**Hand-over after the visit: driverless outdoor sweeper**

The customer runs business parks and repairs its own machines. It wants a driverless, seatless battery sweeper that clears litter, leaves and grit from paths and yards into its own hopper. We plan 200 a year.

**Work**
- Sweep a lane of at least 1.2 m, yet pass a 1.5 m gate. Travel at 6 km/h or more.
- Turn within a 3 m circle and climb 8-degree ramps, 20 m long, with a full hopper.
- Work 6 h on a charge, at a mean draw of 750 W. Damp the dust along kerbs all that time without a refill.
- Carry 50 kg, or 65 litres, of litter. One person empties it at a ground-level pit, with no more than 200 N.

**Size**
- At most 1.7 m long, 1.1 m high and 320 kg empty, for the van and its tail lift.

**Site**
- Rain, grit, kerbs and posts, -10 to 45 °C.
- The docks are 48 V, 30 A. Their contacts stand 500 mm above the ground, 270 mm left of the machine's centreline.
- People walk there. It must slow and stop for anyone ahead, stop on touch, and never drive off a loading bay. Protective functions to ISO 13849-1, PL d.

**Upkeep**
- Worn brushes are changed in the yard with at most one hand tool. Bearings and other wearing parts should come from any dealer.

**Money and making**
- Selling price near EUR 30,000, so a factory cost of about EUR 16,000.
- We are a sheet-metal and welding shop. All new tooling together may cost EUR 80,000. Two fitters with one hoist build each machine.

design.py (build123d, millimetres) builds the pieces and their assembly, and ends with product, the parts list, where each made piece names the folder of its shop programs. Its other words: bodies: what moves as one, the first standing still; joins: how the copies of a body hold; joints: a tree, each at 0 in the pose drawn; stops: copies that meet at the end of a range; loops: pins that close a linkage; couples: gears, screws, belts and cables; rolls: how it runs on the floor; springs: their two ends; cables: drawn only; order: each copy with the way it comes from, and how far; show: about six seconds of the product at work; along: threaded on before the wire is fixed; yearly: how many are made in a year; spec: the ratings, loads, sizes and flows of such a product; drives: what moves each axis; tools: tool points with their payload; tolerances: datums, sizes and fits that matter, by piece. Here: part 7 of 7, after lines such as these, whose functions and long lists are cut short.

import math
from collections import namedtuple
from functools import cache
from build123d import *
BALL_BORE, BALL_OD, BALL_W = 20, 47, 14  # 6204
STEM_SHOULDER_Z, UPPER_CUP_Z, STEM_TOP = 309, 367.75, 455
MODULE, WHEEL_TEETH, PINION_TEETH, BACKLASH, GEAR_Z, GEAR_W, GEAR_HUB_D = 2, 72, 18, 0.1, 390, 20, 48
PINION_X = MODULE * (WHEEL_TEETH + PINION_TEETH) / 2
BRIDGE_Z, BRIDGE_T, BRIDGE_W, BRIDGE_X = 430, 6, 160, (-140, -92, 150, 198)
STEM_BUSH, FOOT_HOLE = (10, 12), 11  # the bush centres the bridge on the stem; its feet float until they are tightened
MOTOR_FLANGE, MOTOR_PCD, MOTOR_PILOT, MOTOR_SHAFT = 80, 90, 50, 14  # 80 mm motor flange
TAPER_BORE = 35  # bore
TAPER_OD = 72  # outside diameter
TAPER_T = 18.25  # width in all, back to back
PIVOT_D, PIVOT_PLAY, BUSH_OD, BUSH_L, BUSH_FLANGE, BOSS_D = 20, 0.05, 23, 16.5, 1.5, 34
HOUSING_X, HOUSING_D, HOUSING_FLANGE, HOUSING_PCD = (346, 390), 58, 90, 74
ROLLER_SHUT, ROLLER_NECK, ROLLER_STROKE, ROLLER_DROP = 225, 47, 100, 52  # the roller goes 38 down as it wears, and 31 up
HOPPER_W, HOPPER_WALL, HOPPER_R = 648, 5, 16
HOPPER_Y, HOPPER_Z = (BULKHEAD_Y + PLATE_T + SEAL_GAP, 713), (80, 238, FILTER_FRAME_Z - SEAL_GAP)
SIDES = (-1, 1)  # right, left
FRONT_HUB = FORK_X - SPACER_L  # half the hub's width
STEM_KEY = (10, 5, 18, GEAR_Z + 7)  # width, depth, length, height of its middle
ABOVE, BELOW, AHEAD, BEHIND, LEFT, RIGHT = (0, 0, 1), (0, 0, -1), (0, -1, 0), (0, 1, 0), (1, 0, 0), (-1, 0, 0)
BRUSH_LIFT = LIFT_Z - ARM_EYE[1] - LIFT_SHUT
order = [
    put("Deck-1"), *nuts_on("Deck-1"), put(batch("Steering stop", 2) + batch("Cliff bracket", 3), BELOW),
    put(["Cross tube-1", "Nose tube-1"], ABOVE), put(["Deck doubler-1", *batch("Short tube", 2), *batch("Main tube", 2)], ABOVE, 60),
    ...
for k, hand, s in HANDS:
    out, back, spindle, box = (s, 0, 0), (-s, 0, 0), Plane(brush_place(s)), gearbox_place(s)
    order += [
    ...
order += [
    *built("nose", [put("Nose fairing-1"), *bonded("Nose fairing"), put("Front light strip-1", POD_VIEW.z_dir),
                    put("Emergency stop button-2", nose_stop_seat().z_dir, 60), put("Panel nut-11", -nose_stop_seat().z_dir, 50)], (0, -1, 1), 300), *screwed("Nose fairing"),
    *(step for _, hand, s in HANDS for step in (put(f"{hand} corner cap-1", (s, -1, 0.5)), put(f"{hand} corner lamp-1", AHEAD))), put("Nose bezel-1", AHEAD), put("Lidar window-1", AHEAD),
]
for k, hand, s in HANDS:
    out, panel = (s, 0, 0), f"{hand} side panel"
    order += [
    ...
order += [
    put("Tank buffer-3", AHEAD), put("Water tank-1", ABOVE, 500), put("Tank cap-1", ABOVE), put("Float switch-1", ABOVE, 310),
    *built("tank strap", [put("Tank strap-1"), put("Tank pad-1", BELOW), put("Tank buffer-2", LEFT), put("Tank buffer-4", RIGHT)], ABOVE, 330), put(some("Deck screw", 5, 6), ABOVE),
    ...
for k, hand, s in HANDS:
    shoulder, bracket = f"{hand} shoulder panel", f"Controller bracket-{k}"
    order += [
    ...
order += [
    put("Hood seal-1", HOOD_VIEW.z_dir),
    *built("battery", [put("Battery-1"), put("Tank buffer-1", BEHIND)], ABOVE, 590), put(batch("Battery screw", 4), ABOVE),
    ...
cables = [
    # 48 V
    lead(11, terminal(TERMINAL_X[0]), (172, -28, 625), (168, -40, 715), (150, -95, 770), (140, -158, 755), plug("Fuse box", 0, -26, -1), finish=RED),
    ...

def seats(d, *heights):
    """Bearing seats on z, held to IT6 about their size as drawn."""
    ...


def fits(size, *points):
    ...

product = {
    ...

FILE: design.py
    "tools": [{"on": "Hopper-1", "at": [0, 470, HOPPER_Z[0] + HOPPER_WALL], "payload_kg": 50}],
    "rolls": {"along": AHEAD, "wheels": [["front wheel", "Front tyre-1"], ["right wheel", "Rear tyre-1"], ["left wheel", "Rear tyre-2"]]},
    "tolerances": {
        "Steering head": seats(TAPER_OD, STEM_SHOULDER_Z + TAPER_T / 2, UPPER_CUP_Z + TAPER_T / 2),
        "Steering stem": seats(TAPER_BORE, STEM_SHOULDER_Z + TAPER_T / 2, STEM_KEY[3]),
        "Bearing housing": seats(BALL_OD, HOUSING_X[0] + BALL_W / 2, HOUSING_X[1] - BALL_W / 2),
        "Front axle": seats(BALL_BORE, *(s * (FRONT_HUB - BALL_W / 2) for s in SIDES)),
        **{name: seats(BALL_BORE, HOUSING_X[0] + BALL_W / 2) for name in ("Idler hub", "Drive hub")},
        **{name: fits("H7", (-BUSH_OD / 2, 0, BUSH_L)) for name in ("Bush housing", "Pivot tube", "Swing tube")},  # the bushes are sold oversize
        **{name: fits("h8", ((PIVOT_PLAY - PIVOT_D) / 2, 0, 30)) for name in ("Pivot pin", "Swing pin")},
        "Steering gear": fits("H7", (-TAPER_BORE / 2, 0, GEAR_W / 2)),
        "Steering pinion": fits("H7", (-MOTOR_SHAFT / 2, 0, GEAR_W / 2)),
        "Steering bridge": fits("H7", *((x, 0, BRIDGE_Z + BRIDGE_T / 2) for x in (STEM_BUSH[1] / 2, PINION_X + MOTOR_PILOT / 2))),
    },
    "cables": cables,
    "order": order,
    "show": [
        {"move": {"roll": 700, "right brush": 900, "left brush": -900, "roller": -2160, "fan": 3600}, "seconds": 2.5, "steady": True},
        {"move": {"right brush lift": BRUSH_LIFT, "left brush lift": BRUSH_LIFT, "roller lift": ROLLER_STROKE - ROLLER_DROP, "steering": 45, "shaker": 1440}, "seconds": 1.2},
        {"move": {"steering": -45}, "seconds": 1},
        {"move": {"right brush lift": 0, "left brush lift": 0, "roller lift": 0, "steering": 0}, "seconds": 1},
        {"move": {"roll": 1100, "right brush": 1440, "left brush": -1440, "roller": -3600, "fan": 5760}, "seconds": 1.5, "steady": True},
    ],
    "spec": {"grams": 250000, "volts": 48, "watts": 750, "run_hours": 6, "use": "vehicle, outdoor", "celsius": [-10, 45]},
}
